**Hand-over after the visit to a professional wind orchestra and its dealer**

They want a rotary valve tuba in F for seated players, held on the lap. The dealer will take 120 a year. The orchestra's present horns run out of usable notes at the bottom and are tiring to finger.

**Playing**
- Pitch F, at A = 440 Hz (ISO 16), adjustable from A = 435 to 442 Hz.
- Open notes within 20 cents of true.
- Every semitone down to the pedal F, in tune.
- Keys: no more than 5 N and 25 mm of travel under the finger. The outer keys of one hand must be no more than 135 mm apart, centre to centre.
- No metallic click in quiet passages.
- Breath water must come out while the player sits, with one hand and with nothing taken off.

**Fits and limits**
- Players keep their own mouthpieces: shank 13.3 mm across at the tip, taper 1:20 on diameter, 25 mm inserted. We supply one with each horn.
- It must go into the orchestra's flight cases, 1,000 × 650 × 420 mm inside.
- No more than 10.5 kg.

**Rough use**
- 50 N on one key when it is grabbed.
- 100 N upwards on the thumb hold when the horn is hauled up by it.
- 50 N downwards on the mouthpiece socket.
- Blowing pressure up to 0.1 bar.
- Daily playing, with sweat on the outside and condensation inside. The finish must stay bright.

**Money**
The dealer pays about €9,000, which leaves us €5,500 to make each horn. At this volume there is little to spend on tooling.

---

## How much tube, and how many valves

Low F is 43.65 Hz, so the acoustic length is 346 / (2 × 43.65) = 3.96 m. The metal is shorter, about 3.67 m by estimate, because the mouthpiece and the open bell add to it.

Between the second harmonic and the pedal lie 11 semitones, which need 3.96 × (2^(11/12) − 1) = 3.52 m of extra tube. The first four loops give a tone, a semitone, three semitones and five. With the fourth down the horn is 5.29 m long, and a true tone then takes 648 mm instead of 485. The fifth and sixth loops are meant for that longer horn.

| Valves | Extra tube, ideal loops | Reach | Verdict |
|---|---|---|---|
| 4 | 2.80 m | 9.2 semitones | two notes missing |
| 5 | 3.45 m | 10.8 semitones | lowest note just missed |
| **6** | 3.76 m | 11.6 semitones | chosen |

As laid out, the six loops total about 3.6 m.

## Folding it into the case

Air runs from the leadpipe down one column of six valves, round the main slide, up a dogleg, over the top bow, down the outer branch, round the bottom bow and out of the bell. The bottom bow's outer curve is three arcs of 175, 255 and 175 mm radius. It is 186 mm deep, where a plain half circle would be 215.

| Choice | Alternative | Why it loses |
|---|---|---|
| Top two valves turned to face backwards, for the left hand | all six facing forwards | both hands' linkages would crowd the front |
| Bell as a spun flare and a rolled tail, joined 280 mm below the rim | one spinning | 630 mm deep, closing to 98 mm |
| Main crook and dogleg bent from plain tube | tapered half shells | two more sets of press tools; the cost aim decides |
| Ball-jointed links | plain pinned links | the crank end also drifts 8 − 8 cos 45° = 2.3 mm sideways, and a pin would bind |

Plain tube makes the bore widen in steps, 19.6, 22.6, then 24.6 mm, instead of smoothly.

## One valve, six times

All six casings are the same piece, 720 a year, with their four tube sockets cast on. Separate sockets would mean 2,880 more brazed joints a year. The casings stand 53.5 mm apart, joined by short tubes that enter 5 mm at each end.

The rotor is 35 mm across with 0.06 mm of play on diameter. It runs on 6 mm journals, and only small collars bear endwise. Its passage measures 267 mm² at the middle against 302 mm² for the bore. I accept this 12% pinch to keep the rotor small.

Each rotor turns 90° between two rubber bumpers. The stop plate is cut back so that the stop pin meets only rubber.

## Keys closer together than valves

Each casing is 49.5 mm from mouth to mouth. Even touching, four of them would put the outer keys 148.5 mm apart, over the limit. So the levers stand 40 mm apart, 120 mm over four, and link pins of different lengths make up the difference.

The lever arm is 48 mm, the crank 8 mm. The lever swings 13.3°, which is 22 mm at the paddle's far end.

The return spring is 1.3 mm wire, 7.3 turns at 8.1 mm mean diameter: 190,000 × 1.3⁴ / (10.8 × 8.1 × 7.33) = 846 N·mm per turn. Wound up 75°, it gives 176 N·mm at rest and 207 pressed. At 82 mm from the hinge that is 2.2 to 2.5 N. The shorter left-hand levers, pressed at about 55 mm, need 3.2 to 3.8 N.

A 50 N grab at the paddle's end stresses the 4 mm thick lever to 50 × 68 / (4 × 7² / 6) = 104 MPa. Nickel silver softened by brazing yields at about 170.

## Slides and water

Slide legs are lapped into honed tubes with 0.04 mm of play. Their tips are sprung 0.06 mm outwards, so friction holds the setting. The outer tubes of the first slide stand 28 mm apart and those of the fifth 78 mm. A knock on one tube alone would make the slide bind, so a brace joins each pair. The main slide stands 12 mm out at A = 440. A = 442 needs it 9 mm in. A = 435 needs it 23 mm further out, with 38 mm of leg still engaged. A water key sits on the main crook.

## Materials and processes at 120 a year

| Pieces | Material | Process | What it asks of the shape |
|---|---|---|---|
| Casings | cast brass | lost-wax cast, turned, lapped | bore and bearing in one chucking |
| Rotors | free-cutting brass | turned, milled, lapped | passages open to a ball mill |
| Back bearing plates | phosphor bronze | turned | a light press fit |
| Bell flare | 0.6 mm 70/30 brass | spun, rim rolled on a 3 mm wire | opens all the way |
| Bell tail, outer branch | 0.6 mm 70/30 brass | rolled, seamed | plain cones |
| Bows, tight crooks | 0.6 or 0.8 mm 70/30 brass | pressed in halves, brazed | no undercut |
| Leadpipe | 0.6 mm nickel silver | pressed in halves, brazed | no undercut |
| Valve loops | 21 × 0.7 mm brass tube | mandrel bent | radius 32 mm or more |
| Slide tubes and legs | nickel silver | honed, lapped | straight |
| Levers, paddles, bars | nickel silver sheet | laser cut | one thickness each |
| Braces | nickel silver | sawn rod, turned feet, rolled flanges | one flange per range of tube size |

Outside faces get 12 µm of silver against sweat; running faces are masked. The small cross-head and socket screws, link rods, lock nuts, ball joints and the water key's pin are bought.

## Order of assembly

1. Braze and solder the bows, outer branch and bell into the body.
2. Solder the casings in line, then the loops, outer slide tubes and braces.
3. Join this valve section, the dogleg and the leadpipe to the body.
4. Clean, polish and plate.
5. Fit rotors, back plates, caps, stop plates, bumpers and stop arms.
6. Fit the levers and links, then the slides with the water key, then the mouthpiece.

## Check against the brief

| Target | Verdict |
|---|---|
| A = 435 to 442 Hz | met by slide travel; pitch to be tested |
| Open notes within 20 cents | to be tested; estimate 17 at worst |
| Every semitone to the pedal, in tune | **missed**: three loops are too short, see below |
| Key force 5 N, travel 25 mm | travel met: 22 mm; force to be tested: 3.8 N before friction |
| Outer keys 135 mm apart | met: 120 mm |
| No click | to be tested |
| Draining | **missed in part**: the main slide drains with the horn tipped; the fourth loop and the bottom bow have low points with no drain, so each needs a water key of its own, the bow's beside its guard, because the horn rests on that; whether a seated player's hand gets to both, and tipping the horn empties the bow, has to be tried |
| Mouthpiece fit | met: 13.3 mm, 1:20, 25 mm |
| Case | met: 910 × 578 × 380 mm, in 1,000 × 650 × 420 |
| 10.5 kg | not shown yet: 9.8 kg is an estimate, only 7% under, and solder, silver and sheet thickness can shift it; the first horn has to be weighed |
| 50 N on a key | to be tested; the doubts are the long link pins (98 N × 18 mm / 16 mm³ = 110 MPa where they are brazed to the lever, but 290 if the 4 mm spigot carries it alone, so the braze must fill the shoulder) and the 6 mm wide soldered seats of the lever brackets, whose stress has yet to be worked out |
| 100 N on the thumb hold | to be tested; about 80 MPa at the ring's brazed flat (100 N × 39 mm / 48 mm³), but the bell wall behind it is thin, and needs a larger plate if it dents |
| 50 N on the socket | to be tested; about 52 MPa in the brace rod (50 × 97 / 55 = 88 N, × 16 mm / 27 mm³) |
| Blowing pressure 0.1 bar | strength met: 0.01 MPa × 71 mm / 0.6 mm = 1.2 MPa in the bell tail, where soft brass bears about 100; leakage past rotors and slides to be tested |
| Bright finish | to be tested; silver tarnishes, so it needs a clear lacquer or an anti-tarnish treatment, neither chosen yet; the trial must also cover condensation on the bare brass inside |
| €5,500 | not costed; served by the single casing, the shared 21 mm tube and the plain-tube crooks; the press tools for the bows, leadpipe and tight crooks must be priced too |

The second harmonic is estimated 60 cents sharp on the third valve and 105 on the fourth. Pulling the fourth slide its full 57 mm recovers about 37 cents. The rest needs the lip or another fingering. Both loops must therefore be made longer, the fourth by about 5.29 × (2^(105/1200) − 1) = 0.33 m and on a new path, as its slide already stands close under the top bow. The fifth must grow too: it is about a tenth short, so its slide is normally played some 30 mm out, and a tone on the longer horn would take 688 mm instead of 648 and put it 50 mm out, when it has 46 mm of travel. The final lengths have to be worked out and tried on a horn, because the higher notes on those valves will drop too. The model that follows has neither the longer loops nor the two extra water keys, and can't be released without both.

Weak spots still open:

- The lever springs reach 32 × 207 / (π × 1.3³) = 960 MPa, or about 1,090 with the coil's curvature, which leaves little margin against setting. They need thicker wire: 1.4 mm brings the 960 down to 770 at the same torque, with the coils rewound to keep the key force.
- The caps are smooth and give little grip, so they must be knurled, and two ball-joint screws are awkward to reach with a key, so they need a clearer approach or a ball-ended key.

design.py (build123d, millimetres) builds the pieces and their assembly, and ends with product, the parts list, where each made piece names the folder of its shop programs. Its other words: bodies: what moves as one, the first standing still; joins: how the copies of a body hold; joints: a tree, each at 0 in the pose drawn; stops: copies that meet at the end of a range; loops: pins that close a linkage; springs: their two ends; order: each copy with the way it comes from, and how far; show: about six seconds of the product at work; stands: false if it is held, hung or bolted down; yearly: how many are made in a year; spec: the ratings, loads, sizes and flows of such a product. Part 1 of 2:

FILE: design.py
"""Six-valve rotary bass tuba in F. The valves face +x, the bell stands on the z axis, the body lies along +y."""
from collections import defaultdict
from itertools import pairwise
from math import asin, atan, cos, degrees, hypot, radians, sin, sqrt, tan

from build123d import *


X, Y, Z = Vector(1, 0, 0), Vector(0, 1, 0), Vector(0, 0, 1)
GAP, BUTT = 0.05, 0.25  # solder gaps: a side (tube ends are sized by hand to their ferrules), and between tube ends
SHEET, BOW_SHEET = 0.6, 0.8

# Bell: a spun flare, brazed to a tail that is rolled and seamed
BELL_D, RIM_Z, RIM_WIRE = 380, 908, 3
BELL_Z, BELL_R, BELL_TAPER, BELL_CUFF = 280, 49, 0.0615, 25
SEAM_Z = 630  # dressed flush
FLARE_Z, FLARE_R, FLARE, LIP = 695, 1450, [(91, 810, 300), (118, 870, 90)], (38, 90)  # corners and their radii
RIM_R, RIM_SLOPE, RIM_ROLL = BELL_D / 2 - RIM_WIRE / 2 - SHEET, 14, 250

# Body: its radii put the open notes in tune. Bows and leadpipe are pressed in halves and brazed, not bent from tapered tube
BOW_Z, BOW_ARCS = 189.4, (175, 255, 175)  # the outer curve of the bottom bow: three arcs of 60 degrees
BOW_R, BOW_RADII = 48.5, (45.5, 37, 32, 28)  # at the bell, and at the ends of the arcs
BRANCH_Y, BRANCH_Z, BRANCH_R, CUFF = sum(BOW_ARCS[:2]) - BOW_RADII[0] - BOW_RADII[-1], (332, 490), (25, 21.5), 10
INNER_Y, INNER_Z, INNER_R = 114, 412, 14
TOP_BOW, TOP_RADII = [(0, 122, 565), (0, 145, 624), (0, 240, 666), (0, 333, 623)], (INNER_R, 16.5, 17, 18.5, BRANCH_R[1])
GUARD_W, GUARD_Z, KEEL_D = 0.8, 226, 3  # the guard's width, in radii of the bow
THUMB_Z, THUMB_R, THUMB_WIRE, THUMB_LEAN, THUMB_PLATE = 440, 20, 8, 35, (44, 30, 1)
PULL_R, PULL_WIRE = 13, 3.5
RING_SEAT, RING_FOOT_D, RING_FOOT_H = 1.2, 10, 2.5  # each ring is filed flat and brazed to its plate or foot
THUMB_FLAT, PULL_FLAT = THUMB_R + THUMB_WIRE / 2 - RING_SEAT, PULL_R + PULL_WIRE / 2 - RING_SEAT

# Valves, from the top down; the two left-hand ones are turned round
VALVE_X, VALVE_Y, VALVE_PITCH, LOWEST = 76, 245, 53.5, 282
VALVE_Z = {n: LOWEST + k * VALVE_PITCH for n, k in ((5, 5), (6, 4), (1, 3), (2, 2), (3, 1), (4, 0))}
TUBE_D, TUBE_WALL, BEND_R = 21, 0.7, 32  # valve bore 19.6
BORE = TUBE_D - 2 * TUBE_WALL
CASING_D, CASING_BACK, CASING_FRONT, SLEEVE_D, SLEEVE_TOP = 40, -18.5, 18, 10, 20.4
PORT, DOME, KNUCKLE_D, SOCKET, MOUTH = 14.5, 11.5, 23.6, 5, 24.75  # knuckles are cast on, not soldered on
ROTOR_D, ROTOR_H, ROTOR_PLAY, END_PLAY, WEB, PASSAGE = 35, 25, 0.06, 0.05, 4, 20
JOURNAL, STEM_PLAY, TANG, STEM_TAP, COLLAR_D, COLLAR_H = 6, 0.02, 4.5, 7, 10, 0.25  # lapped in
PLATE_D, PLATE_TIGHT, MARK = 36, 0.02, 0.4  # the back plate is tapped in, its mark on the casing's
FLOOR = ROTOR_H / 2 + END_PLAY
CAP_D, CAP_H, CAP_DEPTH, CAP_SEAT = 43, 8.7, 5.7, CASING_BACK - 0.2
CAP_THREAD, CAP_PITCH, RELIEF = 39, 0.75, 1.5  # M39 x 0.75
ARM_Z, ARM_T, CRANK, STOP_R, STOP_PIN, STOP_PIN_H, SWING = SLEEVE_TOP + 1.6, 4, 8, 9.5, 3.5, 3.7, 90
STOP_T, BUMPER_D, BUMPER_SEAT, STOP_SCREW_R, STOP_TAP = 3, 8, 7.4, 16.5, 3.7
WINDOW_R, WINDOW = 12.5, 70  # the stop pin meets only rubber
DISC_D, DISC_H, DISC_NECK = 19.5, 23, 3.5

# Action
BALL_D, BALL_W, BALL_BORE, EYE_D, EYE_W, SHANK_D, SHANK_L, SHANK_TAP = 5.8, 6, 2.5, 8, 3.4, 4.5, 15, 8
LINK_Z, THROW = ARM_Z + ARM_T + BALL_W / 2, CRANK * sin(radians(SWING / 2))
LEVER_T, LEVER_ARM, PADDLE_SEAT, PADDLE_T, PIN_D, SPIGOT = 4, (-48, -10), 7, 1.5, 5.5, 4
ROD_D, ROD_END, HINGE_BORE, HINGE_D, POST_BALL, NUT_D, NUT_L, NUT_TAP = 3.96, 5, 4, 6, 8, 7, 8.5, 5.8
POST_W, HINGE_FLOAT, ROD_CLEAR = 6, 0.15, 3.2
BAR_W, BAR_T, BAR_DROP, BRACKET_T = 13, 5, 9, 6
RIGHT = dict(valves=(4, 3, 2, 1), side=1, y=158, pitch=40, tilt=16, reach=94, screws=107, rod=75)
LEFT = dict(valves=(5, 6), side=-1, y=283, pitch=36, tilt=30, reach=62, screws=52, rod=25)
# Torsion springs are wound up by their preload, in degrees, when fitted, and further when pressed
LEVER_SPRING = dict(wire=1.3, r=4.05, wind=2640, pitch=1.35, foot=12.5, leg=12, lift=3.7, hole=1.8, preload=75)
KEY_SPRING = dict(wire=1.3, r=3.25, wind=1530, pitch=1.35, foot=8.5, leg=7, lift=3.7, hole=1.6, preload=21)

# Slides and loops
RING_L, RING_D = 14, 22.6
OUTER_WALL, LAP, KNUCKLE_FERRULE = 0.45, 8, 8
SLIDE_PLAY, SPRUNG = 0.04, 0.06  # the legs are lapped in, and their tips sprung outward so that they drag
THROUGH_Y, PORT_Y = VALVE_Y + PORT, VALVE_Y - MOUTH + SOCKET
OUTER_L = dict(first=45, common=62, middle=82, fifth=93.75, sixth=106)
LEG_L = dict(short=43, common=59, long=70, main=86)
FIRST_X, FIRST_Y, FIRST_Z, FIRST_JOG = 101, (122, 172), 535, 41
SECOND_Y, SIXTH_Y = (VALVE_Y - MOUTH - OUTER_L[k] for k in ("common", "sixth"))
THIRD_X, THIRD_Y, THIRD_Z = -32, 183, 511
FOURTH, FOURTH_Z, FOURTH_RISE, FOURTH_DROP, FOURTH_LOW = ((35, 136), (0, 287)), 488, 67, (35, 113), 146
FIFTH_W, FIFTH_Z, FIFTH_RISE, CROOK_R = 100, VALVE_Z[5] + MOUTH + OUTER_L["fifth"], 101, 34
MAIN_Y, MAIN_Z, MAIN_DROP, MAIN_R, MAIN_RING_L = 102, 140, 78, 60, 26  # a straight between the bends
MAIN_OUT = 12  # the main slide stands so far out at A = 440 Hz
MAIN_D, DOGLEG_D, DOGLEG_Z = 24, 26, 270  # crook and dogleg are bent from plain tube, with no taper
ENDS = {n: z - OUTER_L[k] + LAP for n, z, k in ((1, FIRST_Z, "first"), (3, THIRD_Z, "common"), (4, FOURTH_Z, "middle"), (5, FIFTH_Z, "common"))}

# Leadpipe and mouthpiece: shank tip 13.3, taper 1:20
LEAD_Y, LEAD_Z, LEAD_R, RECEIVER_X, RECEIVER_L, RECEIVER_D, RECEIVER_LAP = -83, 608, 8.2, -97, 72, 18, 12
LEADPIPE, LEAD_RADII = [(58, -59, 606), (82, 0, 601), (80, 50, 588), (76, 105, 545)], (LEAD_R, 9.3, 10, 10.4, TUBE_D / 2)
SHANK_TIP, ENGAGED, MOUTHPIECE_L, CUP_D, CUP_L, THROAT = 13.3, 25, 97, 32, 28, 8.5  # cup, throat and shank
SHANK_ROOT = SHANK_TIP + ENGAGED / 20

# Braces and water key
FOOT_D, FOOT_H, FOOT_FLOOR, BRACE_D, FLANGE_T = 9.5, 13, 4, 6.5, 0.8
FLANGES = {  # radius of the hollow, length, width, and the lean of the tube's wall
    "Receiver": (10, 22, 11, 0), "Loop": (10.5, 14, 13, 0), "Slide": (10.8, 22, 13, 0), "Valve": (12.3, 22, 13, 0), "Main": (13.8, 22, 14, 0),
    "Branch": (25.5, 30, 16, -1.3), "Bow": (45.5, 30, 18, 3), "Bell": (64, 30, 20, 3.5)}
FEET = {"Saddle": (13.2, 0), "Branch": (26.3, -1.3), "Bell": (55, 3.3)}  # radius and lean of the hollow
LOOP_STAY_D, LOOP_STAY_Y = 5, 198
STAY_T, STAY_H, SLIDE_STAY_AT = 8, 14, 20
KEY_R, KEY_AT, NIPPLE_AT, KEY_T, KEY_TUBE, KEY_PIN, KEY_LIFT = MAIN_R + 21, -26, 20, 2, (4.5, 11.3), (2, 16), 15
NIPPLE_H, DRAIN_D, PAD_D, PAD_T, CUP_H, SADDLE_T = 3, 3.5, 8, 3, 3, 8
PAD_SQUEEZE, PIN_HOLE = 0.3, KEY_PIN[0] - 0.02
KEY_SEAT = MAIN_R + MAIN_D / 2


def polar(r, angle):
    return Vector(r * cos(radians(angle)), r * sin(radians(angle)))


def swung(point, angle):
    """A corner (x, y, radius) turned about the origin."""
    v = Vector(*point[:2]).rotate(Axis.Z, angle)
    return (v.X, v.Y, *point[2:])


def axis_at(point, way, x=None):
    return Location(Plane(origin=Vector(point), x_dir=x, z_dir=way))


def bell_r(z):
    return BELL_R + BELL_TAPER * (z - BELL_Z)


def branch_r(z):
    (low, high), (r, s) = BRANCH_Z, BRANCH_R
    return r + (s - r) * min(max((z - low) / (high - low), 0), 1)


def port(valve, up):
    """The floor of a valve's upper (1) or lower (-1) loop socket."""
    return (VALVE_X, PORT_Y, VALVE_Z[valve] + up * PORT)


def route(corners, closed=False):
    """Straights and arcs through corners (x, y, z) or, rounded, (x, y, z, radius)."""
    points, pairs = [Vector(*c[:3]) for c in corners], []
    with BuildLine() as line:
        for k, (p, c) in enumerate(zip(points, corners)):
            pairs.append((p, p))
            if len(c) > 3:
                a, b = (p - points[k - 1]).normalized(), (points[(k + 1) % len(points)] - p).normalized()
                run = c[3] * tan(radians(a.get_angle(b)) / 2)
                pairs[-1] = (p - a * run, p + b * run)
                TangentArc(*pairs[-1], tangent=a)
        for (_, p), (q, _) in zip(pairs, pairs[1:] + pairs[:closed]):
            if (q - p).length > 1e-4:
                Line(p, q)
    return line.wire()


def outline(corners):
    """A face within corners (x, y) or, rounded, (x, y, radius)."""
    face = Face(route([(x, y, 0, *r) for x, y, *r in corners], closed=True))
    return face if face.normal_at().Z > 0 else -face


def turned(profile):
    with BuildPart() as part:
        with BuildSketch(Plane.XZ):
            add(outline(profile))
        revolve(axis=Axis.Z)
    return part.part


def tube(d, wall, length):
    with BuildPart() as part:
        with BuildSketch():
            Circle(d / 2)
            if wall:
                Circle(d / 2 - wall, mode=Mode.SUBTRACT)
        extrude(amount=length)
    return part.part


def bent(d, wall, corners, half=False):
    """Tube or wire along corners, with its origin at the first."""
    start = Vector(*corners[0][:3])
    with BuildPart() as part:
        with BuildSketch(Plane((0, 0, 0), z_dir=Vector(*corners[1][:3]) - start)):
            Circle(d / 2)
            if wall:
                Circle(d / 2 - wall, mode=Mode.SUBTRACT)
        sweep(path=route(corners).moved(Location(-start)))
        if half:
            split(bisect_by=Plane.XY)
    return part.part


def hoop(r, wire, flat=None):
    with BuildPart() as part:
        with BuildSketch(Plane.XZ), Locations((r, 0)):
            Circle(wire / 2)
        revolve(axis=Axis.Z)
        if flat:
            split(bisect_by=Plane.YZ.offset(flat), keep=Keep.BOTTOM)
    return part.part


def cone(r, s, height):
    """Sheet inside a cone from radius r at z = 0 to s."""
    wall = polar(SHEET, 180 - degrees(atan((s - r) / height)))
    return turned([(r, 0), (s, height), (s + wall.X, height + wall.Y), (r + wall.X, wall.Y)])


def drill(at, way, d, depth):
    """A flat-ended hole in the piece being built."""
    with Locations(Plane(at, z_dir=way)):
        Cylinder(d / 2, depth, align=(Align.CENTER, Align.CENTER, Align.MIN), mode=Mode.SUBTRACT)


def scribe(at, angle, length):
    """A V mark that runs out from a point, in the piece being built."""
    with Locations(Pos(at) * Rot(0, 0, angle) * Pos(length / 2, 0, 0) * Rot(45, 0, 0)):
        Box(length, MARK * sqrt(2), MARK * sqrt(2), mode=Mode.SUBTRACT)


# Tapered shells: a run is a list of stations (centre, heading, outer radius)
def shell(runs, wall, side):
    with BuildPart() as part:
        for run in runs:
            for centre, heading, r in run:
                with BuildSketch(Plane(centre, side.cross(heading), heading)):
                    Circle(r)
                    Circle(r - wall, mode=Mode.SUBTRACT)
                    Rectangle(3 * r, 2 * r, align=(Align.CENTER, Align.MIN), mode=Mode.INTERSECT)
            loft()
    return part.part


def tapering(points, headings, radii, cuffs):
    """A taper through points, with its radii at even steps and a straight, plain cuff beyond each end."""
    curve, (u, v), steps = Edge.make_spline([Vector(p) for p in points], list(headings), scale=False), headings, len(radii) - 1
    runs = [[(curve @ t, curve % t, r + (s - r) * k / 5) for k in range(6) for t in [(n + k / 5) / steps]] for n, (r, s) in enumerate(pairwise(radii))]
    return [[(curve @ 0 - u * cuffs[0], u, radii[0]), runs[0][0]], *runs, [runs[-1][-1], (curve @ 1 + v * cuffs[1], v, radii[-1])]]


def bow_runs():
    edge, curves = Vector(0, -BOW_RADII[0], BOW_Z), []
    for n, (arc, (r1, r2)) in enumerate(zip(BOW_ARCS, pairwise(BOW_RADII))):
        outs = [((-Y).rotate(Axis.X, 60 * n + 10 * k), r1 + (r2 - r1) * k / 6) for k in range(7)]
        centre = edge - outs[0][0] * arc
        curves.append([(centre + out * (arc - r), X.cross(out), r) for out, r in outs])
        edge = centre + outs[-1][0] * arc
    left = [(Z * z, -Z, BOW_R) for z in (BELL_Z, BELL_Z - BELL_CUFF)]
    right = [(Vector(0, BRANCH_Y, z), Z, BRANCH_R[0]) for z in (BRANCH_Z[0] - CUFF, BRANCH_Z[0])]
    return [left, [left[1], curves[0][0]], *curves, [curves[-1][-1], right[0]], right]


def top_bow_runs():
    points = [(0, INNER_Y, INNER_Z + 5 * CUFF), *TOP_BOW, (0, BRANCH_Y, BRANCH_Z[1] + 2 * CUFF)]
    return tapering(points, (Z, -Z), TOP_RADII, (5 * CUFF, 2 * CUFF))


def leadpipe_runs():
    start, end = Vector(STAY_T / 2, LEAD_Y, LEAD_Z), Vector(VALVE_X, 165, port(5, -1)[2])
    cuffs = (start.X + RECEIVER_LAP - RECEIVER_X - RECEIVER_L, PORT_Y - end.Y)
    return tapering([start, *LEADPIPE, end], (X, Y), LEAD_RADII, cuffs)


def make_front_bottom_bow(): return shell(bow_runs(), BOW_SHEET, X)
def make_back_bottom_bow(): return shell(bow_runs(), BOW_SHEET, -X)
def make_front_top_bow(): return shell(top_bow_runs(), SHEET, X)
def make_back_top_bow(): return shell(top_bow_runs(), SHEET, -X)
def make_upper_leadpipe(): return shell(leadpipe_runs(), SHEET, Z)
def make_lower_leadpipe(): return shell(leadpipe_runs(), SHEET, -Z)


def make_bow_guard():
    with BuildPart() as part:
        for run in bow_runs()[1:5]:
            for centre, heading, r in run:
                with BuildSketch(Plane(centre, X, heading)):
                    Circle(r + GAP + SHEET)
                    Circle(r + GAP, mode=Mode.SUBTRACT)
                    Rectangle(GUARD_W * max(r, 34), 2 * r, align=(Align.CENTER, Align.MIN), mode=Mode.INTERSECT)
            loft()
        with BuildSketch(Plane.XZ):
            SlotOverall(2 * GUARD_Z, 38, rotation=90)  # round end
        extrude(amount=2 * BRANCH_Y, both=True, mode=Mode.INTERSECT)
    return part.part


def keel_path():
    """The wire follows the guard's outer curve."""
    lift, corners = 2 * GAP + SHEET + KEEL_D / 2, []
    for run, arc in zip(bow_runs()[2:5], BOW_ARCS):
        centre, heading, r = run[0]
        start = centre + heading.cross(X) * (r + lift)
        corners += [tuple(start)] * (not corners) + [(*(start + heading * (arc + lift) * tan(radians(30))), arc + lift)]
    return corners + [(0, BRANCH_Y + BOW_RADII[-1] + lift, BOW_Z)]


def make_rim_wire(): return hoop(RIM_R, RIM_WIRE)
def make_pull_ring(): return hoop(PULL_R, PULL_WIRE, PULL_FLAT)
def make_thumb_ring(): return hoop(THUMB_R, THUMB_WIRE, THUMB_FLAT)


RING_FOOT = [(0, -2), (RING_FOOT_D / 2, -2), (RING_FOOT_D / 2, RING_FOOT_H), (0, RING_FOOT_H)]


def make_ring_foot():
    with BuildPart() as part:
        add(turned(RING_FOOT))
        with Locations((0, 0, -PORT - TUBE_D / 2 - GAP)):
            Torus(PORT, TUBE_D / 2 + GAP, rotation=(90, 0, 0), mode=Mode.SUBTRACT)
    return part.part


def bell_line(rolled=True):
    """The flare's outside, from the seam round the rim wire, or with the rim still flat."""
    edge = Vector(RIM_R, RIM_Z) + polar(RIM_WIRE / 2, 90 + RIM_SLOPE)
    lip = edge - polar(LIP[0], RIM_SLOPE)
    corners = [(bell_r(SEAM_Z), SEAM_Z), (bell_r(FLARE_Z), FLARE_Z, FLARE_R), *FLARE, (lip.X, lip.Y, LIP[1]), (edge.X, edge.Y)]
    with BuildLine() as line:
        add(route([(r, z, 0, *radius) for r, z, *radius in corners]))
        if rolled:
            JernArc(edge, polar(1, RIM_SLOPE), RIM_WIRE / 2, -RIM_ROLL)
        else:
            PolarLine(edge, radians(RIM_ROLL) * (RIM_WIRE + SHEET) / 2, RIM_SLOPE)
    return line.wire()


def spun(line):
    """One sheet's thickness inside a line (r, z), revolved."""
    with BuildPart() as part:
        with BuildSketch(Plane.XZ):
            add(Face(line.offset_2d(SHEET, side=Side.LEFT)))
        revolve(axis=Axis.Z)
    return part.part


TAIL, BRANCH = (BELL_R, bell_r(SEAM_Z), SEAM_Z - BELL_Z), (*BRANCH_R, BRANCH_Z[1] - BRANCH_Z[0] - 2 * BUTT)
def make_bell(): return spun(bell_line())
def make_bell_tail(): return cone(*TAIL)
def make_branch(): return cone(*BRANCH)


# Turned rings: (radius, z) round the section
def beaded(outside, length, low, high):
    """A joint ring with a bead at z = 0, over tubes of diameters low and high."""
    r, a, b = outside / 2, low / 2 + GAP, high / 2 + GAP
    step = [(b, length / 2), (a, length / 2)] if low != high else []
    return [(a, 0), (r + 1, 0, 0.7), (r + 1, 2, 0.7), (r, 2), (r, length), (b, length), *step]


def make_joint_ring(): return turned(beaded(RING_D, RING_L, TUBE_D, TUBE_D))
def make_small_main_ring(): return turned(beaded(MAIN_D + 1.6, MAIN_RING_L, TUBE_D, MAIN_D))
def make_large_main_ring(): return turned(beaded(DOGLEG_D + 1.6, MAIN_RING_L, DOGLEG_D, MAIN_D))


def bead(r, z): return [(r, z), (r + 1, z, 0.7), (r + 1, z + 2, 0.7), (r, z + 2)]


def make_dogleg_ferrule():
    r, a, b = INNER_R + 0.8, INNER_R + GAP, DOGLEG_D / 2 + GAP
    return turned([(a, 0), *bead(r, 0)[1:], *bead(r, 2 * CUFF - 2)[:-1], (b, 2 * CUFF), (b, CUFF), (a, CUFF)])


def branch_ferrule(z):
    bore = [(branch_r(z + h) + GAP, h) for h in (CUFF, 0, -CUFF)]
    return turned([(bore[-1][0] + 0.7, h) for h in (-CUFF, CUFF)] + bore)


def make_lower_ferrule(): return branch_ferrule(BRANCH_Z[0])
def make_upper_ferrule(): return branch_ferrule(BRANCH_Z[1])


def make_bell_ferrule():
    a, b, h = BOW_R + GAP, bell_r(BELL_Z + BELL_CUFF) + GAP, BELL_CUFF
    return turned([(a, -h), (a + 0.8, -h), (a + 1.4, -10), (a + 2.4, -10), (b + 1.6, 10), (b + 0.8, 10), (b + 0.8, h), (b, h), (BELL_R + GAP, 0), (a, 0)])


def make_receiver():
    r, socket = RECEIVER_D / 2, RECEIVER_L - RECEIVER_LAP
    bore = [(LEAD_R + GAP, RECEIVER_L), (LEAD_R + GAP, socket), (LEAD_R - SHEET, socket), (13 / 2, 20 * (SHANK_ROOT - 13))]
    return turned([(SHANK_ROOT / 2, 0), (r - 1, 0), (r - 1, 13), *bead(r, 13)[1:], *bead(r, RECEIVER_L - 5), (r, RECEIVER_L), *bore])


def make_mouthpiece():
    """Rim at z = 0, shank toward +z."""
    rim = [(CUP_D / 2, 0, 2.5), (23.5, 0, 4), (23.5, 7, 1.5), (21.5, 8), (21.5, 12, 1), (20, 13.5)]
    bowl = [(19, 30, 20), (8.5, 42, 4), (8.5, 46), (10.5, 47.5, 1), (10.5, 50, 1), (7.8, 52)]
    shank = [(SHANK_TIP / 2 + (MOUTHPIECE_L - 52.5) / 40, 52.5), (SHANK_TIP / 2, MOUTHPIECE_L)]
    bore = [(SHANK_TIP / 2 - 0.6, MOUTHPIECE_L), (THROAT / 2, MOUTHPIECE_L - 34), (THROAT / 2, CUP_L, 6), (CUP_D / 2 - 1, CUP_L - 8, 16)]
    return turned(rim + bowl + shank + bore)


# Braces: a rod in two feet, each brazed to a flange that is rolled to its tube. The tube lies along x, under z = 0
def flange(r, length, width, t=FLANGE_T):
    with BuildPart() as pad:
        with BuildSketch(Plane.YZ), Locations((0, -r)):
            Circle(r + t / 2)
        extrude(amount=length, both=True)
        with BuildSketch():
            SlotOverall(length, width)
        extrude(amount=r - 1, both=True, mode=Mode.INTERSECT)
    with BuildPart() as part:
        thicken(pad.faces().sort_by(Axis.Z)[-1], amount=t / 2, both=True)
    return part.part


THUMB_SEAT = bell_r(THUMB_Z + THUMB_PLATE[0] / 2)
def make_thumb_plate(): return flange(THUMB_SEAT, *THUMB_PLATE)
def make_receiver_flange(): return flange(*FLANGES["Receiver"][:3])
def make_loop_flange(): return flange(*FLANGES["Loop"][:3])
def make_slide_flange(): return flange(*FLANGES["Slide"][:3])
def make_valve_flange(): return flange(*FLANGES["Valve"][:3])

def make_main_flange(): return flange(*FLANGES["Main"][:3])
def make_branch_flange(): return flange(*FLANGES["Branch"][:3])
def make_bow_flange(): return flange(*FLANGES["Bow"][:3])
def make_bell_flange(): return flange(*FLANGES["Bell"][:3])


def coped(profile, r, lean=0, span=None):
    """A turned piece, hollowed at z = 0 to sit on a tube, and at z = span on a second."""
    way = X.rotate(Axis.Y, -lean)
    with BuildPart() as part:
        add(turned(profile))
        for centre in [Y.cross(way) * r] + ([Z * (span + r)] if span else []):
            drill(centre - way * r, way, 2 * r, 2 * r)
    return part.part

def rod(low, high): return [(0, low), (BRACE_D / 2, low), (BRACE_D / 2, high), (0, high)]


FOOT = [(0, -1.5), (FOOT_D / 2, -1.5), (FOOT_D / 2, 1), (4.2, 2), (4.2, FOOT_H), (BRACE_D / 2 + GAP, FOOT_H), (BRACE_D / 2 + GAP, FOOT_FLOOR), (0, FOOT_FLOOR)]
def make_saddle_foot(): return coped(FOOT, *FEET["Saddle"])
def make_branch_foot(): return coped(FOOT, *FEET["Branch"])
def make_bell_foot(): return coped(FOOT, *FEET["Bell"])


BRACES = {  # both tubes (x, y, radius, flange) and the height
    "Bow": ((0, 0, BOW_RADII[0], "Bow"), (VALVE_X, MAIN_Y, DOGLEG_D / 2 + 0.5, "Main"), BOW_Z),
    "Main slide": ((VALVE_X, MAIN_Y, DOGLEG_D / 2 + 0.8, "Main"), (VALVE_X, THROUGH_Y, MAIN_D / 2 + 0.8, "Valve"), MAIN_Z - MAIN_RING_L / 2 - 1),
    "Fifth slide": ((VALVE_X, THROUGH_Y - FIFTH_W, 11, "Slide"), (VALVE_X, THROUGH_Y, 11, "Slide"), 716),
    "First loop": ((FIRST_X, FIRST_Y[0], TUBE_D / 2, "Loop"), (*FOURTH[0], 11, "Slide"), 465),
    "Fourth slide": ((*FOURTH[0], 11, "Slide"), (*FOURTH[1], 11, "Slide"), FOURTH_Z + 27),
    "Third loop": ((THIRD_X, THIRD_Y, 11, "Slide"), (*FOURTH[0], 11, "Slide"), 465),
    "Fourth loop": ((*FOURTH[1], TUBE_D / 2, "Slide"), (0, BRANCH_Y, branch_r(360), "Branch"), 360),
    "Branch": ((VALVE_X, THROUGH_Y, 11, "Slide"), (0, BRANCH_Y, 27.55, "Branch"), 210),
    "Valve": ((VALVE_X, THROUGH_Y, KNUCKLE_D / 2, "Valve"), (0, BRANCH_Y, branch_r(416), "Branch"), 416),
    "Top bow": ((*FOURTH[0], 11, "Slide"), (0, INNER_Y, INNER_R, "Main"), 440),  # too short for feet
    "Bell": ((0, INNER_Y, INNER_R, "Main"), (0, 0, bell_r(450), "Bell"), 450),
    "First outer": ((FIRST_X, FIRST_Y[1], 11, "Slide"), (FIRST_X, FIRST_Y[0], 11, "Slide"), FIRST_Z - SLIDE_STAY_AT),  # too short for feet
    "Fifth outer": ((VALVE_X, THROUGH_Y, 11, "Slide"), (VALVE_X, THROUGH_Y - FIFTH_W, 11, "Slide"), FIFTH_Z - SLIDE_STAY_AT),
}


def stand_off(hollow, r, width):
    """How far the middle of a hollow stays off a rounder or flatter tube."""
    return max(0, hollow - sqrt(hollow**2 - width**2 / 4) - r + sqrt(r**2 - width**2 / 4))


def seat(x, y, r, kind, z, way):
    """The flange and the foot on a tube, each with its place."""
    hollow, _, width, lean = FLANGES[kind]
    foot = min(FEET, key=lambda name: abs(FEET[name][0] - hollow))
    at = axis_at(Vector(x, y, z) + way * (r + GAP + stand_off(hollow, r, width)), way, Z)
    return (f"{kind} flange", at * Rot(0, -lean, 0)), (f"{foot} foot", at * Pos(0, 0, FLANGE_T + stand_off(FEET[foot][0], hollow + FLANGE_T, FOOT_D)))


def brace(name):
    """Its direction, both seats, and the span between the feet."""
    a, b, z = BRACES[name]
    way = Vector(b[0] - a[0], b[1] - a[1]).normalized()
    near, far = seat(*a, z, way), seat(*b, z, -way)
    return way, near, far, (far[1][1].position - near[1][1].position).length


def brace_rod(name): return tube(BRACE_D, 0, brace(name)[3] - 2 * FOOT_FLOOR)
def make_bow_brace(): return brace_rod("Bow")
def make_main_slide_brace(): return brace_rod("Main slide")
def make_fifth_slide_brace(): return brace_rod("Fifth slide")
def make_fourth_slide_brace(): return brace_rod("Fourth slide")
def make_first_loop_brace(): return brace_rod("First loop")
def make_third_loop_brace(): return brace_rod("Third loop")
def make_fourth_loop_brace(): return brace_rod("Fourth loop")
def make_branch_brace(): return brace_rod("Branch")
def make_valve_brace(): return brace_rod("Valve")
def make_bell_brace(): return brace_rod("Bell")
def make_fifth_outer_brace(): return brace_rod("Fifth outer")
def make_loop_stay(): return tube(LOOP_STAY_D, 0, 2 * PORT - TUBE_D)


SLIDE_STAY, TOP_BOW_STAY = (11 + GAP, 2 * (PORT - 11 - GAP)), (FEET["Saddle"][0], brace("Top bow")[3])  # radius of the hollows, and span
def spool(r, span): return coped(rod(-1, span + 1), r, span=span)
def make_slide_stay(): return spool(*SLIDE_STAY)
def make_top_bow_brace(): return spool(*TOP_BOW_STAY)
def make_first_outer_brace(): return spool(FEET["Saddle"][0], brace("First outer")[3])


RECEIVER_SEAT = Vector(-55, LEAD_Y + RECEIVER_D / 2 + GAP + FLANGE_T, LEAD_Z)
RECEIVER_WAY = Vector(RECEIVER_SEAT.X, RECEIVER_SEAT.Y).normalized()
RECEIVER_FOOT, STAY_FOOT = (seat(0, 0, bell_r(LEAD_Z), "Bell", LEAD_Z, way) for way in (RECEIVER_WAY, -Y))
RECEIVER_COPE = (FLANGES["Receiver"][0] + FLANGE_T, RECEIVER_WAY.get_angle(-Y))
RECEIVER_BRACE_L = (RECEIVER_SEAT - RECEIVER_FOOT[1][1].position).length - FOOT_FLOOR
def make_receiver_brace(): return coped(rod(-4, RECEIVER_BRACE_L), *RECEIVER_COPE)


def make_stay():
    """A saddle under the leadpipe, which lies along z; the bell is toward +x."""
    back, h = STAY_FOOT[0][1].position.Y - FLANGE_T - LEAD_Y, STAY_H / 2
    with BuildPart() as part:
        with BuildSketch():
            add(outline([(5, -h), (back + BELL_TAPER * h, -h), (back - BELL_TAPER * h, h), (5, h)]))
            Circle(LEAD_R + GAP, mode=Mode.SUBTRACT)
        extrude(amount=STAY_T / 2, both=True)
    return part.part


# Drawn tube, sawn to length
def sleeve(over, length): return tube(over + 1, OUTER_WALL, length)
def leg(d, wall, length): return tube(d - SLIDE_PLAY, wall - SLIDE_PLAY / 2, length)


def outer_tube(d, length):
    """Honed from its mouth at z = 0; the far end is a solder socket."""
    r, socket = d / 2, length - LAP - 1.5
    return turned([(r, 0), (r + 0.5, 0), (r + 0.5, length), (r + GAP, length), (r + GAP, socket), (r, socket)])


def make_valve_tube(): return tube(TUBE_D, TUBE_WALL, VALVE_PITCH - 2 * (MOUTH - SOCKET))
def make_exit_tube(): return tube(TUBE_D, TUBE_WALL, LOWEST - MOUTH + SOCKET - MAIN_Z - MAIN_OUT - OUTER_L["middle"] + LAP)
def make_short_leg(): return leg(TUBE_D, TUBE_WALL, LEG_L["short"])
def make_slide_leg(): return leg(TUBE_D, TUBE_WALL, LEG_L["common"])
def make_long_leg(): return leg(TUBE_D, TUBE_WALL, LEG_L["long"])
def make_small_main_leg(): return leg(TUBE_D, 0.5, LEG_L["main"])
def make_large_main_leg(): return leg(DOGLEG_D, TUBE_WALL, LEG_L["main"])
def make_first_outer_tube(): return outer_tube(TUBE_D, OUTER_L["first"])
def make_outer_tube(): return outer_tube(TUBE_D, OUTER_L["common"])
def make_middle_outer_tube(): return outer_tube(TUBE_D, OUTER_L["middle"])
def make_long_outer_tube(): return outer_tube(TUBE_D, OUTER_L["fifth"])
def make_sixth_outer_tube(): return outer_tube(TUBE_D, OUTER_L["sixth"])
def make_main_outer_tube(): return outer_tube(DOGLEG_D, DOGLEG_Z - MAIN_Z - MAIN_OUT)
def make_main_sleeve(): return sleeve(DOGLEG_D + 1, MAIN_RING_L)
def make_fourth_sleeve(): return sleeve(TUBE_D, FOURTH_RISE - CROOK_R - RING_L / 2)
def make_fifth_sleeve(): return sleeve(TUBE_D, FIFTH_RISE - CROOK_R - RING_L / 2)
def make_loop_ferrule(): return sleeve(TUBE_D, RING_L)
def make_knuckle_ferrule(): return sleeve(TUBE_D, KNUCKLE_FERRULE)


# Bent tube: the corners of each centre line
def riser(valve, up, turn_y, x, y):
    """From a loop socket sideways to (x, y), then up to its slide."""
    z = port(valve, up)[2]
    return [port(valve, up), (VALVE_X, turn_y, z, BEND_R), (x, y, z, BEND_R), (x, y, ENDS[valve])]


def parted(name, corners):
    """Two bends too close for the bender are two pieces, soldered in a ferrule."""
    a, b, c, d = (Vector(*p[:3]) for p in corners[:4])
    first, second = (BEND_R * tan(radians(u.get_angle(c - b)) / 2) for u in (b - a, d - c))
    seam = tuple((b + c + (c - b).normalized() * (first - second)) / 2)
    return {f"{name} knuckle": [*corners[:2], seam], f"{name} tube": [seam, *corners[2:]]}


def crook(width, rise, r):
    return [(0, 0, 0), (0, rise, 0, r), (width, rise, 0, r), (width, 0, 0)]


FIRST_W = FIRST_Y[1] - FIRST_Y[0]
PATHS = {
    **parted("First upper", riser(1, 1, FIRST_Y[1] + FIRST_JOG, FIRST_X, FIRST_Y[1])),
    **parted("First lower", riser(1, -1, FIRST_Y[0] + FIRST_JOG, FIRST_X, FIRST_Y[0])),
    "Third upper tube": riser(3, 1, THIRD_Y, THIRD_X, THIRD_Y),
    "Third lower tube": riser(3, -1, 174, THIRD_X, THIRD_Y + 2 * PORT),
    "Fourth upper tube": riser(4, 1, 200, *FOURTH[0]),
    **parted("Fourth lower", [port(4, -1), (VALVE_X, 130, LOWEST - PORT, BEND_R), (*FOURTH_DROP, 240, BEND_R), (*FOURTH_DROP, FOURTH_LOW, 44),
                              (*FOURTH[1], FOURTH_LOW, 80), (*FOURTH[1], ENDS[4])]),
    "Fifth tube": [port(5, 1), (VALVE_X, THROUGH_Y - FIFTH_W, VALVE_Z[5] + PORT, BEND_R), (VALVE_X, THROUGH_Y - FIFTH_W, ENDS[5])],
    "Dogleg": [(VALVE_X, MAIN_Y, DOGLEG_Z - LAP), (VALVE_X, MAIN_Y, 298, 60), (0, INNER_Y, 370, 60), (0, INNER_Y, INNER_Z)],
    "Guard wire": keel_path(),
    "Fourth crook": crook((Vector(FOURTH[1]) - Vector(FOURTH[0])).length, FOURTH_RISE, CROOK_R),
    "Fifth crook": crook(FIFTH_W, FIFTH_RISE, CROOK_R),
    "Main crook": crook(THROUGH_Y - MAIN_Y, MAIN_DROP, MAIN_R),
    "Narrow crook half": crook(2 * PORT, PORT + RING_L / 2, PORT),  # too tight to bend: pressed in halves
    "First crook half": crook(FIRST_W, FIRST_W / 2 + RING_L / 2, FIRST_W / 2),
}
DRAIN_WAY = polar(1, 180 + KEY_AT - NIPPLE_AT)
DRAIN = Vector(MAIN_R, MAIN_DROP - MAIN_R) + DRAIN_WAY * KEY_SEAT


def make_first_upper_knuckle(): return bent(TUBE_D, TUBE_WALL, PATHS["First upper knuckle"])
def make_first_upper_tube(): return bent(TUBE_D, TUBE_WALL, PATHS["First upper tube"])
def make_first_lower_knuckle(): return bent(TUBE_D, TUBE_WALL, PATHS["First lower knuckle"])
def make_first_lower_tube(): return bent(TUBE_D, TUBE_WALL, PATHS["First lower tube"])
def make_third_upper_tube(): return bent(TUBE_D, TUBE_WALL, PATHS["Third upper tube"])
def make_third_lower_tube(): return bent(TUBE_D, TUBE_WALL, PATHS["Third lower tube"])
def make_fourth_upper_tube(): return bent(TUBE_D, TUBE_WALL, PATHS["Fourth upper tube"])
def make_fourth_lower_knuckle(): return bent(TUBE_D, TUBE_WALL, PATHS["Fourth lower knuckle"])
def make_fourth_lower_tube(): return bent(TUBE_D, TUBE_WALL, PATHS["Fourth lower tube"])
def make_fifth_tube(): return bent(TUBE_D, TUBE_WALL, PATHS["Fifth tube"])
def make_dogleg(): return bent(DOGLEG_D, TUBE_WALL, PATHS["Dogleg"])
def make_guard_wire(): return bent(KEEL_D, 0, PATHS["Guard wire"])
def make_fourth_crook(): return bent(TUBE_D, TUBE_WALL, PATHS["Fourth crook"])
def make_fifth_crook(): return bent(TUBE_D, TUBE_WALL, PATHS["Fifth crook"])
def make_narrow_crook_half(): return bent(TUBE_D, SHEET, PATHS["Narrow crook half"], half=True)
def make_first_crook_half(): return bent(TUBE_D, SHEET, PATHS["First crook half"], half=True)


def make_main_crook():
    with BuildPart() as part:
        add(bent(MAIN_D, TUBE_WALL, PATHS["Main crook"]))
        drill(DRAIN + DRAIN_WAY, -DRAIN_WAY, DRAIN_D, 4)
    return part.part


# Valve: the axis is z, the stem points up, the loop sockets face -y
KNUCKLES = [Plane((s * PORT, -DOME, 0), z_dir=-Y) for s in (1, -1)] + [Plane((s * DOME, PORT, 0), z_dir=X * s) for s in (1, -1)]
STOP_SCREWS = [polar(STOP_SCREW_R, 180 + s * 30) for s in (1, -1)]
BUMPERS = [polar(STOP_R, 180 + s * SWING / 2) + polar((STOP_PIN + BUMPER_D) / 2, 270 * s + s * SWING / 2) for s in (1, -1)]


def domed(d, length):
    return [(0, -d / 2), (d / 2, -d / 2, d / 2), (d / 2, length), (0, length)]


def casing_body(barrel, bore):
    knuckle, passage, hollow = turned(domed(KNUCKLE_D, MOUTH - DOME)), turned(domed(BORE, MOUTH - DOME)), turned(bore)
    with BuildPart() as part:
        add(turned(barrel))
        with Locations(*KNUCKLES):
            add(knuckle)
            add(passage, mode=Mode.SUBTRACT)
        add(hollow, mode=Mode.SUBTRACT)
    return part.part


NECK_R, SHOULDER = CAP_THREAD / 2 - 0.6, -ROTOR_H / 2
BARREL = [(0, CASING_BACK), (CAP_THREAD / 2 - 0.5, CASING_BACK), (CAP_THREAD / 2, CASING_BACK + 0.5), (CAP_THREAD / 2, SHOULDER - RELIEF), (NECK_R, SHOULDER - RELIEF), (NECK_R, SHOULDER),
          (CASING_D / 2, SHOULDER), (CASING_D / 2, CASING_FRONT), (SLEEVE_D / 2, CASING_FRONT), (SLEEVE_D / 2, SLEEVE_TOP), (0, SLEEVE_TOP)]
CHAMBER = [(0, CASING_BACK), (PLATE_D / 2, CASING_BACK), (PLATE_D / 2, -FLOOR), (ROTOR_D / 2, -FLOOR), (ROTOR_D / 2, FLOOR), (JOURNAL / 2, FLOOR), (JOURNAL / 2, SLEEVE_TOP), (0, SLEEVE_TOP)]


def make_casing():
    with BuildPart() as part:
        add(casing_body(BARREL, CHAMBER))
        for knuckle in KNUCKLES:
            drill(knuckle.offset(MOUTH - DOME).origin, -knuckle.z_dir, TUBE_D + 2 * GAP, SOCKET)
        for p in STOP_SCREWS:
            drill(p + Z * CASING_FRONT, -Z, 2, STOP_TAP)  # tapped M2
        scribe(Z * CASING_BACK, 0, CASING_D / 2)
    return part.part


STEM_END, STEM_TOP, STEM_R = CASING_BACK + 0.5, ARM_Z + ARM_T - 0.2, (JOURNAL - STEM_PLAY) / 2


def rotor_profile(stock=0):
    """Only the collars bear endwise; stock is left for lapping."""
    r, s, c, h = (ROTOR_D - ROTOR_PLAY) / 2 + stock, STEM_R + stock, COLLAR_D / 2, ROTOR_H / 2
    end = [(r, h - COLLAR_H - 0.3), (r - 0.3, h - COLLAR_H), (c, h - COLLAR_H), (c, h), (s, h)]
    body = [(x, -z) for x, z in end[::-1]] + end
    return [(0, STEM_END), (s, STEM_END), *body, (s, STEM_TOP), (1.5, STEM_TOP), (1.5, STEM_TOP - STEM_TAP), (0, STEM_TOP - STEM_TAP)]


def rotor(tang_angle):
    """The tang takes the stop arm in no wrong position; the mark on the journal lies along the web."""
    with BuildPart() as part:
        add(turned(rotor_profile()))
        with BuildSketch(Plane.YZ), Locations(*[(s * (WEB / 2 + PASSAGE), 0) for s in (1, -1)]):
            SlotOverall(2 * PASSAGE, PASSAGE)
        extrude(amount=ROTOR_D, both=True, mode=Mode.SUBTRACT)
        with BuildSketch(Plane.XY.offset(ARM_Z)):
            Circle(JOURNAL)
            Rectangle(JOURNAL + 2, TANG - STEM_PLAY, rotation=tang_angle, mode=Mode.SUBTRACT)
        extrude(amount=ARM_T, mode=Mode.SUBTRACT)
        scribe((-JOURNAL, 0, STEM_END), 0, 2 * JOURNAL)
    return part.part


def make_rotor(): return rotor(-SWING / 2)
def make_sixth_rotor(): return rotor(SWING / 2)


PLATE_R, PLATE_H = (PLATE_D + PLATE_TIGHT) / 2, -FLOOR - CAP_SEAT
BACK_PLATE = [(JOURNAL / 2, 0), (PLATE_R, 0), (PLATE_R, PLATE_H - 0.6), (PLATE_R - 0.2, PLATE_H), (JOURNAL / 2, PLATE_H)]


def make_back_plate():
    """The rotor's mark meets one of its two marks at each stop."""
    with BuildPart() as part:
        add(turned(BACK_PLATE))
        for angle in (0, SWING):
            scribe((0, 0, 0), angle, PLATE_D)
    return part.part


def make_cap():
    """Its seat is z = 0, its mouth toward +z."""
    r, t, top = CAP_D / 2, CAP_THREAD / 2, CAP_DEPTH - CAP_H
    outside = [(0, top), (r - 1.5, top), (r - 1.5, top + 0.6), (r, top + 0.6, 1), (r, CAP_DEPTH - 0.3), (r - 0.3, CAP_DEPTH)]
    return turned(outside + [(t, CAP_DEPTH), (t, RELIEF), (t + 0.2, RELIEF), (t + 0.2, 0), (0, 0)])


def make_stop_plate():
    with BuildSketch() as sweep_room:
        Circle(WINDOW_R)
        Polygon((0, 0), *(polar(30, 180 + s * WINDOW) for s in (-1, 0, 1)), align=None, mode=Mode.INTERSECT)
    with BuildPart() as part:
        with BuildSketch():
            Circle(CASING_D / 2 - 1)
            with Locations((4, 0)):
                Rectangle(CASING_D, CASING_D, align=(Align.MAX, Align.CENTER), mode=Mode.INTERSECT)
            Circle(SLEEVE_D / 2 + 0.3, mode=Mode.SUBTRACT)
            add(sweep_room, mode=Mode.SUBTRACT)
            with Locations(*BUMPERS):
                Circle(BUMPER_SEAT / 2, mode=Mode.SUBTRACT)
        extrude(amount=STOP_T)
        for p in STOP_SCREWS:
            drill(p, Z, 2.2, STOP_T)
    return part.part


def make_bumper(): return tube(BUMPER_D, 0, STOP_T)


def make_stop_arm():
    with BuildPart() as part:
        with BuildSketch():
            SlotCenterPoint(((CRANK - STOP_R) / 2, 0), (CRANK, 0), 8)
            Rectangle(JOURNAL, TANG, mode=Mode.SUBTRACT)
        extrude(amount=ARM_T)
        with BuildSketch(), Locations((-STOP_R, 0)):
            Circle(STOP_PIN / 2)
        extrude(amount=-STOP_PIN_H)
        drill((CRANK, 0, 0), Z, BALL_BORE, ARM_T)  # tapped M2.5
    return part.part


def make_disc_screw():
    r, h = DISC_D / 2, DISC_H
    thread = [(0, -5.5), (1.1, -5.5), (1.5, -5.1), (1.5, -1), (1.15, -1), (1.15, 0)]  # M3
    neck = [(3.5, 0), (3.5, 0.6), (DISC_NECK / 2, 1.3), (DISC_NECK / 2, 6)]  # the link passes it
    return turned(thread + neck + [(3.8, 8), (3.8, 16, 2), (2, 18), (2, h - 3), (4, h - 2), (r, h - 2, 0.6), (r, h, 0.6), (0, h)])


# Levers: the hinge is z, the paddle lies toward -y and is pressed toward -x
def hook(spring):
    """Where a torsion spring's moving leg hooks into its lever."""
    return Vector(spring["r"], -spring["leg"]).rotate(Axis.Z, 90 - spring["wind"])


def spring_height(spring):
    return spring["lift"] + spring["pitch"] * spring["wind"] / 360


def torsion_spring(s, lever_t):
    r, wire, top, tip = s["r"], s["wire"], spring_height(s), hook(s)
    with BuildPart() as part:
        with Locations((0, 0, s["lift"] - wire / 2 - 0.02)):
            add(tube(2 * r + wire + 0.04, wire + 0.04, top - s["lift"] + wire + 0.04))
        with Locations((0, r, top)):
            add(bent(wire, 0, [(0, 0, 0), (-s["foot"], 0, 0)]))
        start = polar(r, 90 - s["wind"]) + Z * s["lift"]
        with Locations(start):
            add(bent(wire, 0, [tuple(start), (tip.X, tip.Y, s["lift"], 2 * wire), (tip.X, tip.Y, -lever_t / 2)]))
    return part.part


def make_lever_spring(): return torsion_spring(LEVER_SPRING, LEVER_T)
def make_key_spring(): return torsion_spring(KEY_SPRING, KEY_T)

def lever(hand):
    end, top, (x, y) = 6 - hand["reach"], PADDLE_SEAT, LEVER_ARM
    stem = [swung(p, -hand["tilt"]) for p in ((1, 14, 2), (top, 14, 2), (top, end), (top - 3.5, end, 1.5), (0, -26, 3))]
    arm = [(-28, -26, 20), (x - 5, y - 4.5, 4), (x - 4, y + 6, 4), (-28, -16.5, 14), (-6, -13, 2), (-6, 5, 5)]
    with BuildPart() as part:
        with BuildSketch():
            add(outline(stem + arm))
        extrude(amount=LEVER_T / 2, both=True)
        for at, d in (((0, 0), HINGE_D + GAP), (LEVER_ARM, SPIGOT), (hook(LEVER_SPRING), LEVER_SPRING["hole"])):
            drill(Vector(at) - Z * LEVER_T, Z, d, 2 * LEVER_T)
    return part.part

def make_right_lever(): return lever(RIGHT)
def make_left_lever(): return lever(LEFT)


def plate(corners, t):
    with BuildPart() as part:
        with BuildSketch():
            add(outline(corners))
        extrude(amount=t)
    return part.part


def make_teardrop_paddle(): return plate([(0, -16, 12), (44, -4, 60), (68, -1.6), (68, 1.6), (44, 4, 60), (0, 16, 12)], PADDLE_T)
def make_round_paddle(): return plate([(0, -4, 5), (34, -2, 1), (34, 2, 1), (16, 9, 30), (0, 25, 6)], PADDLE_T)
def make_key_touch(): return plate([(-8, -5, 4.9), (8, -5, 4.9), (8, 5, 4.9), (-8, 5, 4.9)], PADDLE_T)


def hinge_l(hand): return hand["pitch"] - POST_W - HINGE_FLOAT
def make_right_hinge_tube(): return tube(HINGE_D, (HINGE_D - HINGE_BORE) / 2, hinge_l(RIGHT))
def make_left_hinge_tube(): return tube(HINGE_D, (HINGE_D - HINGE_BORE) / 2, hinge_l(LEFT))
def make_key_tube(): return tube(KEY_TUBE[0], (KEY_TUBE[0] - KEY_PIN[0] - 0.1) / 2, KEY_TUBE[1])


def spread(count, pitch):
    return [(k - (count - 1) / 2) * pitch for k in range(count)]


def pin_l(hand, step):
    """A link pin makes up for the levers standing closer than the valves."""
    return step * (VALVE_PITCH - hand["pitch"]) - (LEVER_T + BALL_W) / 2


def link_pin(length):
    r, t, s = PIN_D / 2, BALL_BORE / 2, SPIGOT / 2 - GAP / 2  # tapped M2.5
    bottom = [(0, length - 6), (t, length - 6)] if length > 6 else []
    return turned([(0 if bottom else t, -LEVER_T), (s, -LEVER_T), (s, 0), (r, 0), (r, length - 1), (r - 0.7, length), (t, length), *bottom[::-1]])


def make_long_link_pin(): return link_pin(pin_l(RIGHT, 1.5))
def make_short_link_pin(): return link_pin(pin_l(RIGHT, 0.5))
def make_left_link_pin(): return link_pin(pin_l(LEFT, 0.5))


def post_profile():
    r, s, neck = POST_BALL / 2, SPIGOT / 2 - GAP / 2, 2.4
    return [(0, -BAR_DROP - BAR_T), (s, -BAR_DROP - BAR_T), (s, -BAR_DROP), (3, -BAR_DROP), (3, 1 - BAR_DROP), (neck, 2 - BAR_DROP), (neck, 0), (0, 0)]


def post(bore):
    with BuildPart() as part:
        add(turned(post_profile()))
        Sphere(POST_BALL / 2)
        for way in (X, -X):
            drill(way * POST_W / 2, way, POST_BALL, POST_BALL)
        drill(-X * POST_BALL, X, bore, 2 * POST_BALL)
    return part.part


def make_post(): return post(HINGE_BORE)
def make_end_post(): return post(ROD_CLEAR)


def rod_ends(hand):
    """The shoulders: a nut clamps the end post to one; the other takes a nut clear of the last post."""
    half = len(hand["valves"]) * hand["pitch"] / 2
    return POST_W / 2 - half, half + POST_W / 2 + 0.1


def hinge_rod(hand, d=ROD_D):
    low, high = rod_ends(hand)
    end = lambda length: [(d / 2, 0), (1.15, 0), (1.15, 1), (1.5, 1), (1.5, length - 0.4), (1.1, length), (0, length)]  # M3
    return turned([(r, low - z) for r, z in end(POST_W + ROD_END)[::-1]] + [(r, high + z) for r, z in end(ROD_END)])


def make_right_hinge_rod(): return hinge_rod(RIGHT)
def make_left_hinge_rod(): return hinge_rod(LEFT)
def make_ball_nut(): return turned([(1.5, 0), (2.4, 0), (NUT_D / 2, 1.8, 3), (NUT_D / 2, NUT_L, 2.5), (0, NUT_L), (0, NUT_TAP), (1.5, NUT_TAP)])


def bar(hand):
    count = len(hand["valves"])
    with BuildPart() as part:
        with BuildSketch():
            RectangleRounded(2 * hand["screws"] + BAR_W, BAR_W, 4)
        extrude(amount=BAR_T)
        for x in spread(count + 1, hand["pitch"]):
            drill((x, 0, 0), Z, SPIGOT, BAR_T)
        for x in spread(count, hand["pitch"]):
            drill((x + spring_height(LEVER_SPRING), -LEVER_SPRING["r"], 0), Z, 1.5, BAR_T)
        for x in spread(2, 2 * hand["screws"]):
            drill((x, 0, 0), Z, 3.4, BAR_T)
    return part.part


def make_right_bar(): return bar(RIGHT)
def make_left_bar(): return bar(LEFT)


def hinge_at(hand):
    """The middle of a hand's hinge rod."""
    middle = sum(VALVE_Z[n] for n in hand["valves"]) / len(hand["valves"])
    return Vector(VALVE_X + hand["side"] * LINK_Z - LEVER_ARM[0], hand["y"], middle - hand["side"] * THROW)


def bracket(corners, seat_d, screw, way, depth):
    with BuildPart() as part:
        with BuildSketch():
            add(outline(corners))
            Circle(seat_d / 2 + GAP, mode=Mode.SUBTRACT)
        extrude(amount=BRACKET_T / 2, both=True)
        drill(screw, way, 3, depth)  # tapped M3
    return part.part


RIGHT_SCREW = Vector(hinge_at(RIGHT).X - BAR_DROP - BAR_T - VALVE_X, hinge_at(RIGHT).Z - RIGHT["screws"] - port(4, -1)[2])
LEFT_SCREW = Vector(LEFT["y"] - THROUGH_Y, hinge_at(LEFT).X - BAR_DROP - BAR_T - VALVE_X)


def make_right_bracket():
    x, y = RIGHT_SCREW.X, RIGHT_SCREW.Y
    corners = [(0, 14), (8, 14, 10), (46, y + 4, 6), (x, y + 4), (x, y - 4), (43, y - 4, 12), (18, -6, 6), (8, -14, 10), (0, -14)]  # half round its tube
    return bracket(corners, TUBE_D + 1, RIGHT_SCREW, -X, 8)


def left_bracket(seat_d):
    x, y = LEFT_SCREW.X, LEFT_SCREW.Y
    return bracket([(5, -y), (x + 5, -y, 1), (x + 5, y, 1), (5, y)], seat_d, LEFT_SCREW, -Y, 2 * y)


def make_upper_left_bracket(): return left_bracket(TUBE_D + 1)
def make_lower_left_bracket(): return left_bracket(KNUCKLE_D)


# Water key: the pivot is z, the crook lies toward -x, the pad toward +y
def on_crook(angle, r, along, *radius):
    x, y = swung((r, along), angle)
    return (x - KEY_R, y, *radius)


CUP_TOP, TOUCH_AT, TOUCH_R = KEY_SEAT + NIPPLE_H + PAD_T + 1.2, -22, KEY_R + 3
CHEEKS = (-KEY_T / 2 - 0.25, KEY_TUBE[1] - KEY_T / 2 + 0.25)
SADDLE_Y, CHEEK_T = -2.2, 2.5


def make_water_key():
    nose = [on_crook(NIPPLE_AT, *p) for p in ((CUP_TOP, -8, 5), (CUP_TOP, 3.5), (CUP_TOP + 3, 3.5, 2))]
    tail = [on_crook(TOUCH_AT, *p) for p in ((TOUCH_R, 8, 10), (TOUCH_R, -7), (TOUCH_R - 2.5, -7, 1), (TOUCH_R - 2.5, 12, 10))]
    with BuildPart() as part:
        with BuildSketch():
            add(outline(nose + [(5.5, 9, 20), (5.5, -11, 12)] + tail + [(-3.8, -3.5, 4)]))
        extrude(amount=KEY_T / 2, both=True)
        for at, d in (((0, 0), KEY_TUBE[0] + GAP), (hook(KEY_SPRING), KEY_SPRING["hole"])):
            drill(Vector(at) - Z * KEY_T, Z, d, 2 * KEY_T)
    return part.part


def make_saddle():
    (a, b), t, floor = CHEEKS, CHEEK_T, KEY_SEAT - KEY_R + CHEEK_T
    with BuildPart() as part:
        with BuildSketch():
            add(outline([(a - t, -14), (b + t, -14), (b + t, 3, 1), (b, 3), (b, floor), (a, floor), (a, 3), (a - t, 3, 1)]))
            with Locations((0, MAIN_R - KEY_R)):
                Circle(MAIN_D / 2 + GAP, mode=Mode.SUBTRACT)
        extrude(amount=SADDLE_T)
        drill((a - t, 0, -SADDLE_Y), X, PIN_HOLE, b - a + 2 * t)
        drill((spring_height(KEY_SPRING), floor, KEY_SPRING["r"] - SADDLE_Y), -Y, KEY_SPRING["hole"], 2.5)
    return part.part


NIPPLE = [(DRAIN_D / 2, -1), (4, -1), (4, 1), (3, 1.5), (3, 2.5), (DRAIN_D / 2 + 0.4, NIPPLE_H + PAD_SQUEEZE), (DRAIN_D / 2, NIPPLE_H + PAD_SQUEEZE)]
def make_nipple(): return coped(NIPPLE, MAIN_D / 2)
def make_pad(): return tube(PAD_D, 0, PAD_T)
def make_pad_cup(): return turned([(0, 0), (PAD_D / 2 + GAP, 0), (PAD_D / 2 + GAP, 1.2 - CUP_H), (5, 1.2 - CUP_H), (5, 1.2, 1), (0, 1.2)])
